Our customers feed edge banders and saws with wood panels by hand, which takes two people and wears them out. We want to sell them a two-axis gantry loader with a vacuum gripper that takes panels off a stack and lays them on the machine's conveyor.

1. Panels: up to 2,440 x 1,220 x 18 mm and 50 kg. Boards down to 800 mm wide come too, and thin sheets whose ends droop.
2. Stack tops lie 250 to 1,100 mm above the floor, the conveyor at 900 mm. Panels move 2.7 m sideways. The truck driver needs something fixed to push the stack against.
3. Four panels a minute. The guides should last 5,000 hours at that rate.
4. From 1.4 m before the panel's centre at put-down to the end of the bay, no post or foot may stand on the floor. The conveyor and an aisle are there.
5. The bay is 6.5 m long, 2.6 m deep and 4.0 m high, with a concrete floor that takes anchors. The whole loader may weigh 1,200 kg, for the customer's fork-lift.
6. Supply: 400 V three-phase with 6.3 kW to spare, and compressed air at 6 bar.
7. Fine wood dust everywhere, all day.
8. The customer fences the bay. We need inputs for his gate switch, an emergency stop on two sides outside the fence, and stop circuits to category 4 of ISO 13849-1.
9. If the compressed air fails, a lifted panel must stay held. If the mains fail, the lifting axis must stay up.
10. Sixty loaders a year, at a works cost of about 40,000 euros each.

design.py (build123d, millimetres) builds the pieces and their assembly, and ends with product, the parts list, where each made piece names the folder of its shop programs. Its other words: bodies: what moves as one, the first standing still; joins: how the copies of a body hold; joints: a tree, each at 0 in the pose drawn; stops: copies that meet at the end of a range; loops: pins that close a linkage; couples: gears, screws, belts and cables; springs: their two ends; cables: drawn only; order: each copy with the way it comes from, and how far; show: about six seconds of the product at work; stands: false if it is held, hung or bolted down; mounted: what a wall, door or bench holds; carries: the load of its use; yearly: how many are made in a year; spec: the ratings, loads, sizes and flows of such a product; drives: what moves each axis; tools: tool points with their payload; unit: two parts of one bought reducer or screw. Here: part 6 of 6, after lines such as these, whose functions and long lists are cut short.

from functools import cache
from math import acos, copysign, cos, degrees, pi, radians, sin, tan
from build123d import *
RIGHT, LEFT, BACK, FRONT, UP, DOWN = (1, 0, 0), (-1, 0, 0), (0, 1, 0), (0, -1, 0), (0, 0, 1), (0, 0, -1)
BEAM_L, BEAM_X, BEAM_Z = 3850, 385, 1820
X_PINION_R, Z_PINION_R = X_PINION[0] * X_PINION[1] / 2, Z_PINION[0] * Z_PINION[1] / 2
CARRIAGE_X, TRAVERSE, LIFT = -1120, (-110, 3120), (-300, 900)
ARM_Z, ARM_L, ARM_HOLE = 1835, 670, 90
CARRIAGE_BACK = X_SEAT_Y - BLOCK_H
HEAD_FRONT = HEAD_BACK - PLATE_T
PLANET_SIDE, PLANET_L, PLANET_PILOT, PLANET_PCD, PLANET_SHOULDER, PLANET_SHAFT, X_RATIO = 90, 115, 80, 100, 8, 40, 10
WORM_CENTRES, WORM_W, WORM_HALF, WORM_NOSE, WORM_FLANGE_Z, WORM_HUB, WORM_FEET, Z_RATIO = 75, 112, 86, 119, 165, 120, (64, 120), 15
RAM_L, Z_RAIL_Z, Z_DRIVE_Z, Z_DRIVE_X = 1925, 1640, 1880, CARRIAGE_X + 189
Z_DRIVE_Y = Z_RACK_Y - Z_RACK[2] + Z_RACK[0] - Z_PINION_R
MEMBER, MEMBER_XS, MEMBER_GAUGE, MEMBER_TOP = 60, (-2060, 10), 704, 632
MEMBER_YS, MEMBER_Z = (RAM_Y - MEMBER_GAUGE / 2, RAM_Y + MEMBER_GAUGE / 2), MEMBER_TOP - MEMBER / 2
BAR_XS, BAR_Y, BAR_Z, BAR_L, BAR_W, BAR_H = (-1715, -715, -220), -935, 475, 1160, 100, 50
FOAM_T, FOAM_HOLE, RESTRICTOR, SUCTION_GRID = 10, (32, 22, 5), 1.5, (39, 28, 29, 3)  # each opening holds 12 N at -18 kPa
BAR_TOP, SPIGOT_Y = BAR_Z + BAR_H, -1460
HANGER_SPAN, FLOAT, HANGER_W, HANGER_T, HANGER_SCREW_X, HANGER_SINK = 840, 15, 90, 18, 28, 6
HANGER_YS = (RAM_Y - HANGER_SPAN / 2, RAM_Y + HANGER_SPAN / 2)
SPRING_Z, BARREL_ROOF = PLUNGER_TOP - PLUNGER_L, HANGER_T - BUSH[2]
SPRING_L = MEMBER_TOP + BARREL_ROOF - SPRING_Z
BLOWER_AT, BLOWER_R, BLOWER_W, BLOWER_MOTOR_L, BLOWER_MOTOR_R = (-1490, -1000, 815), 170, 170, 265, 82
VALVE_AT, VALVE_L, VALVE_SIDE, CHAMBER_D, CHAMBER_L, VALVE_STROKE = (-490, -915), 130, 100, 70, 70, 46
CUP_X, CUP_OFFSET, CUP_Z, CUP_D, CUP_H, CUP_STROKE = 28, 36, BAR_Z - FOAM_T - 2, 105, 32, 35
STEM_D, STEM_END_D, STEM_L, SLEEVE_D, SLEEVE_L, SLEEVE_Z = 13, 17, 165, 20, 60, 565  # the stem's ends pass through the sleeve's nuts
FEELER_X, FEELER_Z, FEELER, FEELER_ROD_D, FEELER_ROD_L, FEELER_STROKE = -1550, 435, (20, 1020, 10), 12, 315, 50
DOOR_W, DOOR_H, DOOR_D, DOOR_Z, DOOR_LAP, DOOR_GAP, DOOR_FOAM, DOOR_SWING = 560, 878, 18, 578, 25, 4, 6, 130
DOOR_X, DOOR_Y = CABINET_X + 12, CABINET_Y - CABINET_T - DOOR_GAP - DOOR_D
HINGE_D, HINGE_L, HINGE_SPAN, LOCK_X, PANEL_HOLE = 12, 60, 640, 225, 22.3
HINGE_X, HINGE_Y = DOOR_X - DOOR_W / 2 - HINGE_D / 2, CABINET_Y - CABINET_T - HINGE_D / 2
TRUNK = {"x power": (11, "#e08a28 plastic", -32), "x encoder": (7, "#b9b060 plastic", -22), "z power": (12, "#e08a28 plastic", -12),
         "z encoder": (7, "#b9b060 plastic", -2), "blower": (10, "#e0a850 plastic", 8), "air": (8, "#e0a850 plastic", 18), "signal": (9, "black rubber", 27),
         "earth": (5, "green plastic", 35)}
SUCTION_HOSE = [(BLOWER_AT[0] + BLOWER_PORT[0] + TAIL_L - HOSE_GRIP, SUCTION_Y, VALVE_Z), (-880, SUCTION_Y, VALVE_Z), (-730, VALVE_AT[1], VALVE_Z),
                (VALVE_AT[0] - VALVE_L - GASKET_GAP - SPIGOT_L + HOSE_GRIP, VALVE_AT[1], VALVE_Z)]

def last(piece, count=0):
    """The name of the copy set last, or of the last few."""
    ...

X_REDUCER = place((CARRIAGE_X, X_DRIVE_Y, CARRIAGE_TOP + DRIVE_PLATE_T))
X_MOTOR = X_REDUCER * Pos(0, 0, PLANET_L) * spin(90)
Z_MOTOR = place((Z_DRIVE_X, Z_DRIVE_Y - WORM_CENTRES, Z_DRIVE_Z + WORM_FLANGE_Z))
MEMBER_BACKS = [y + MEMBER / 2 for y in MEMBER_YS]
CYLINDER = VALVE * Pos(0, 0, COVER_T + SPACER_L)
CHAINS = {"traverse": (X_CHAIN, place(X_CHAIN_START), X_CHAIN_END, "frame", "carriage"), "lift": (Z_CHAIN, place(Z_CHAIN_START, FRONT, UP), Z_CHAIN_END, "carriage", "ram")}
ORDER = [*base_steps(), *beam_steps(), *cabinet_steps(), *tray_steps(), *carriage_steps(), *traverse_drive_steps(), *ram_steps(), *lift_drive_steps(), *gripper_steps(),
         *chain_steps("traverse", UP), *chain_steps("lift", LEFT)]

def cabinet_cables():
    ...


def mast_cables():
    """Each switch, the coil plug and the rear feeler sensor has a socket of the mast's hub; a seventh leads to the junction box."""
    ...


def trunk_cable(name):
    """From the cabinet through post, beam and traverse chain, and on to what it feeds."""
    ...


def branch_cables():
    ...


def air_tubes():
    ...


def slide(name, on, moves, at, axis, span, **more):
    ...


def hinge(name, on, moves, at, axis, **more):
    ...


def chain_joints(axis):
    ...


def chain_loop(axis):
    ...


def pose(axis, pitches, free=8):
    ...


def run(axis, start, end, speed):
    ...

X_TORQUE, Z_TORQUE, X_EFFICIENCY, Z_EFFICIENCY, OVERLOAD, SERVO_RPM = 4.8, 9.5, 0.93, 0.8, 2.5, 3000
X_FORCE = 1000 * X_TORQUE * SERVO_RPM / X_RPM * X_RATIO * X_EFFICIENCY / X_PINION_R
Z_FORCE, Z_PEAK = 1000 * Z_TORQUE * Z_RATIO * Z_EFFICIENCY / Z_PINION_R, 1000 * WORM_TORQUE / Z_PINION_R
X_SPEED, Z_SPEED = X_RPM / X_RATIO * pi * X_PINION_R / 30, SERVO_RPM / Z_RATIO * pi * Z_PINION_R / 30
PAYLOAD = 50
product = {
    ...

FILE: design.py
    "joints": [
        slide("traverse", "frame", "carriage", (CARRIAGE_X, CARRIAGE_BACK, BEAM_Z), RIGHT, TRAVERSE),
        slide("lift", "carriage", "ram", (CARRIAGE_X, HEAD_FRONT, ARM_Z), UP, LIFT),
        hinge("traverse pinion", "carriage", "traverse pinion", X_REDUCER.position, UP),
        hinge("traverse rotor", "carriage", "traverse rotor", X_MOTOR.position, UP),
        hinge("lift pinion", "carriage", "lift pinion", (Z_DRIVE_X, Z_DRIVE_Y, Z_DRIVE_Z), RIGHT),
        hinge("lift rotor", "carriage", "lift rotor", Z_MOTOR.position, UP),
        hinge("impeller", "ram", "impeller", BLOWER_AT, RIGHT),
        slide("vent", "ram", "poppet", CYLINDER.position, LEFT, (0, VALVE_STROKE)),
        *[slide(f"bar {k + 1} float", "ram", f"bar {k + 1}", (x, HANGER_YS[0], MEMBER_TOP), UP, (0, FLOAT)) for k, x in enumerate(BAR_XS)],
        # The panel pushes the cups up against the springs of their plungers, which are left out
        *[slide(f"cup {k + 1} float", "ram", f"cup {k + 1}", (CUP_X, y + CUP_OFFSET, SLEEVE_Z), UP, (0, CUP_STROKE), holds_by="load") for k, y in enumerate(MEMBER_BACKS)],
        slide("feeler", "ram", "feeler", (FEELER_X, HANGER_YS[0], MEMBER_Z), UP, (0, FEELER_STROKE), holds_by="load"),
        # The door swings wide once the gripper has left it, and lifts off once its earth wire is undone.
        hinge("door", "frame", "door", (HINGE_X, HINGE_Y, DOOR_Z), DOWN, range=[0, DOOR_SWING], after=pose("traverse", 12, free=26), lifts_off=True),
        hinge("latch", "door", "latch", (DOOR_X + LOCK_X, DOOR_Y, DOOR_Z), BACK, range=[0, 90], holds_by=["Lock housing-1", "Lock insert-1"]),
        *chain_joints("traverse"), *chain_joints("lift"),
    ],
    "loops": [chain_loop(axis) for axis in CHAINS],
    "stops": [
        {"joint": "traverse", "at": TRAVERSE[0], "between": ["Buffer-1", "Stop block-3"]}, {"joint": "traverse", "at": TRAVERSE[1], "between": ["Buffer-2", "Stop block-4"]},
        {"joint": "lift", "at": LIFT[0], "between": ["Buffer-3", "Stop block-5"]}, {"joint": "lift", "at": LIFT[1], "between": ["Buffer-4", "Stop block-5"]},
        *[{"joint": f"bar {k} float", "at": at, "between": [f"{a}-{2 * k}", f"{b}-{2 * k}"]} for k in (1, 2, 3)
          for at, a, b in ((0, "Shoulder screw", "Hanger bush"), (FLOAT, "Hanger bell", "Hanger barrel"))],
        {"joint": "feeler", "at": 0, "between": ["Clamp collar-1", "Feeler guide-1"]}, {"joint": "feeler", "at": FEELER_STROKE, "between": ["Clamp collar-3", "Feeler guide-1"]},
        {"joint": "vent", "at": 0, "between": ["Poppet seal-1", "Valve cover-1"]}, {"joint": "vent", "at": VALVE_STROKE, "between": ["Poppet seal-2", "Valve body-1"]},
    ],
    "couples": [
        {"follows": "traverse pinion", "drive": "traverse", "ratio": -degrees(1 / X_PINION_R), "between": ["Traverse pinion-1", "Traverse rack-1"]},
        {"follows": "traverse rotor", "drive": "traverse pinion", "ratio": X_RATIO, "between": ["Sun shaft-1", "Planet carrier-1"], "unit": True},
        {"follows": "lift pinion", "drive": "lift", "ratio": degrees(1 / Z_PINION_R), "between": ["Lift pinion-1", "Lift rack-1"]},
        {"follows": "lift rotor", "drive": "lift pinion", "ratio": Z_RATIO, "between": ["Worm-1", "Worm wheel-1"], "unit": True},
    ],
    "drives": [
        {"joint": "traverse", "by": ["Traverse servo case-1", "Traverse servo rotor-1"], "rated": round(X_FORCE), "peak": round(OVERLOAD * X_FORCE), "speed": round(X_SPEED), "brake": True},
        {"joint": "lift", "by": ["Lift servo case-1", "Lift servo rotor-1"], "rated": round(Z_FORCE), "peak": round(Z_PEAK), "speed": round(Z_SPEED), "brake": True},
        {"joint": "impeller", "by": ["Blower casing-1", "Blower rotor-1"], "rated": 5, "peak": 11, "speed": 2850 * 6, "brake": False},
        {"joint": "vent", "by": ["Cylinder body-1", "Cylinder rod-1"], "rated": 415, "peak": 483, "speed": 300, "brake": False},
    ],
    # A panel 1220 wide against the stack stops covers 207 foam openings; the 144 about its centre hold 1770 N, three times the payload at 2 m/s2.
    "tools": [{"on": "Centre plate-1", "at": [sum(BAR_XS) / len(BAR_XS), BAR_Y, BAR_Z - FOAM_T], "payload_kg": PAYLOAD}],
    "springs": [{"copy": f"Hanger spring-{2 * k + n + 1}", "from": [f"bar {k + 1}", [x, y, SPRING_Z]], "to": ["ram", [x, y, SPRING_Z + SPRING_L]]}
                for k, x in enumerate(BAR_XS) for n, y in enumerate(HANGER_YS)],
    # 400 V three-phase, 20 A: gland, isolator, main breaker. From there two contactors in series and a 10 A breaker each feed the servo drives (18 A peak each);
    #   the motor protector and the third contactor feed the blower (3.4 A, line "blower"); a 4 A breaker feeds the power supply (0.8 A).
    # 24 V DC, 10 A, from the power supply through the circuit protector: 2 A for PLC, touch panel, fan and blower contactor; 2 A for both relays, their contactors
    #   and the guard; 4 A for the drives' logic and both brakes (0.8 and 0.9 A); 1 A for all sensors, switches and the valve (0.35 A).
    # Traverse servo (3.5 A, limited to 7 A) and its brake: first drive, lines "x power" and "x encoder". Lift servo (6.8 A, limited to 9 A) and its brake:
    #   second drive, lines "z power" and "z encoder". Each drive has its own braking resistor, and each power line an earth core.
    # The axes slow down by their absolute encoders. Four limit sensors: arm's hub, line "signal", terminal strip, the drives' limit inputs,
    #   which stop at peak torque and set the brake. Home sensor: the same way to the PLC.
    # Three vacuum switches, pressure switch, coil plug and the rear feeler sensor: mast's hub, junction box. Front feeler sensor: junction box.
    #   From there lift chain, arm's hub, line "signal", PLC.
    # Both stop buttons, the socket for outside stops and the guard relay's contacts lie in series in both channels of the safety relay. It stops the drives, then takes
    #   their torque off and drops their contactors and brakes, until the reset button is pressed; the blower runs on and the vent stays shut. Both relays report to the PLC.
    # The site's fence meets the cabinet's left front edge and the outer post, which leaves all controls outside. Its gate switch or light curtain: guard socket, guard relay.
    #   Ready and start signals of the line: third socket, PLC.
    # On a power cut or a drive's trip the spring brakes hold the ram and stop the carriage within 260 mm, inside the 455 of its usual ramp.
    #   Without the blower the panel falls, inside the fence.
    # Earth: the supply's core to the earth terminals; from there to mounting plate, cabinet, door and post, and by line "earth" to arm and ram.
    # Air, 6 bar: filter regulator, line "air", valve island; its 5/2 valve works the vent cylinder. The cups draw on the manifold.
    #   The release line also pilots the idle valve and the check valve. If the air fails, the check valve keeps the vent shut, and the pressure switch has the panel set down.
    "cables": [*cabinet_cables(), *[trunk_cable(name) for name in TRUNK], *branch_cables(), *mast_cables(), *air_tubes()],
    "order": ORDER,
    "show": [*run("lift", 0, -4, Z_SPEED), {"move": {"impeller": 1440}, "seconds": 0.8, "steady": True}, *run("lift", -4, 4, Z_SPEED), *run("traverse", 0, 34, X_SPEED / 2),
             *run("lift", 4, 2, Z_SPEED), {"move": {"vent": VALVE_STROKE}, "seconds": 0.5}, *run("lift", 2, 4, Z_SPEED)],
    "carries": [{"on": last("Vacuum bar", 3), "newtons": round(9.81 * PAYLOAD)}],
    "stands": False,
    "mounted": last("Foot plate", 6),  # two M12 floor anchors each: at full reach the weight lies outside the feet
    "spec": {"grams": 950000,
             "volts": 400, "watts": 6300,
             "flows": [{"of": "air", "bar": 0.2, "in": [BAR_XS[1], SPIGOT_Y, BAR_Z + BAR_H / 2], "out": list(SUCTION_HOSE[0]), "open": {"vent": 0}, "shut": {"vent": VALVE_STROKE}, "bore": 25}]},
}
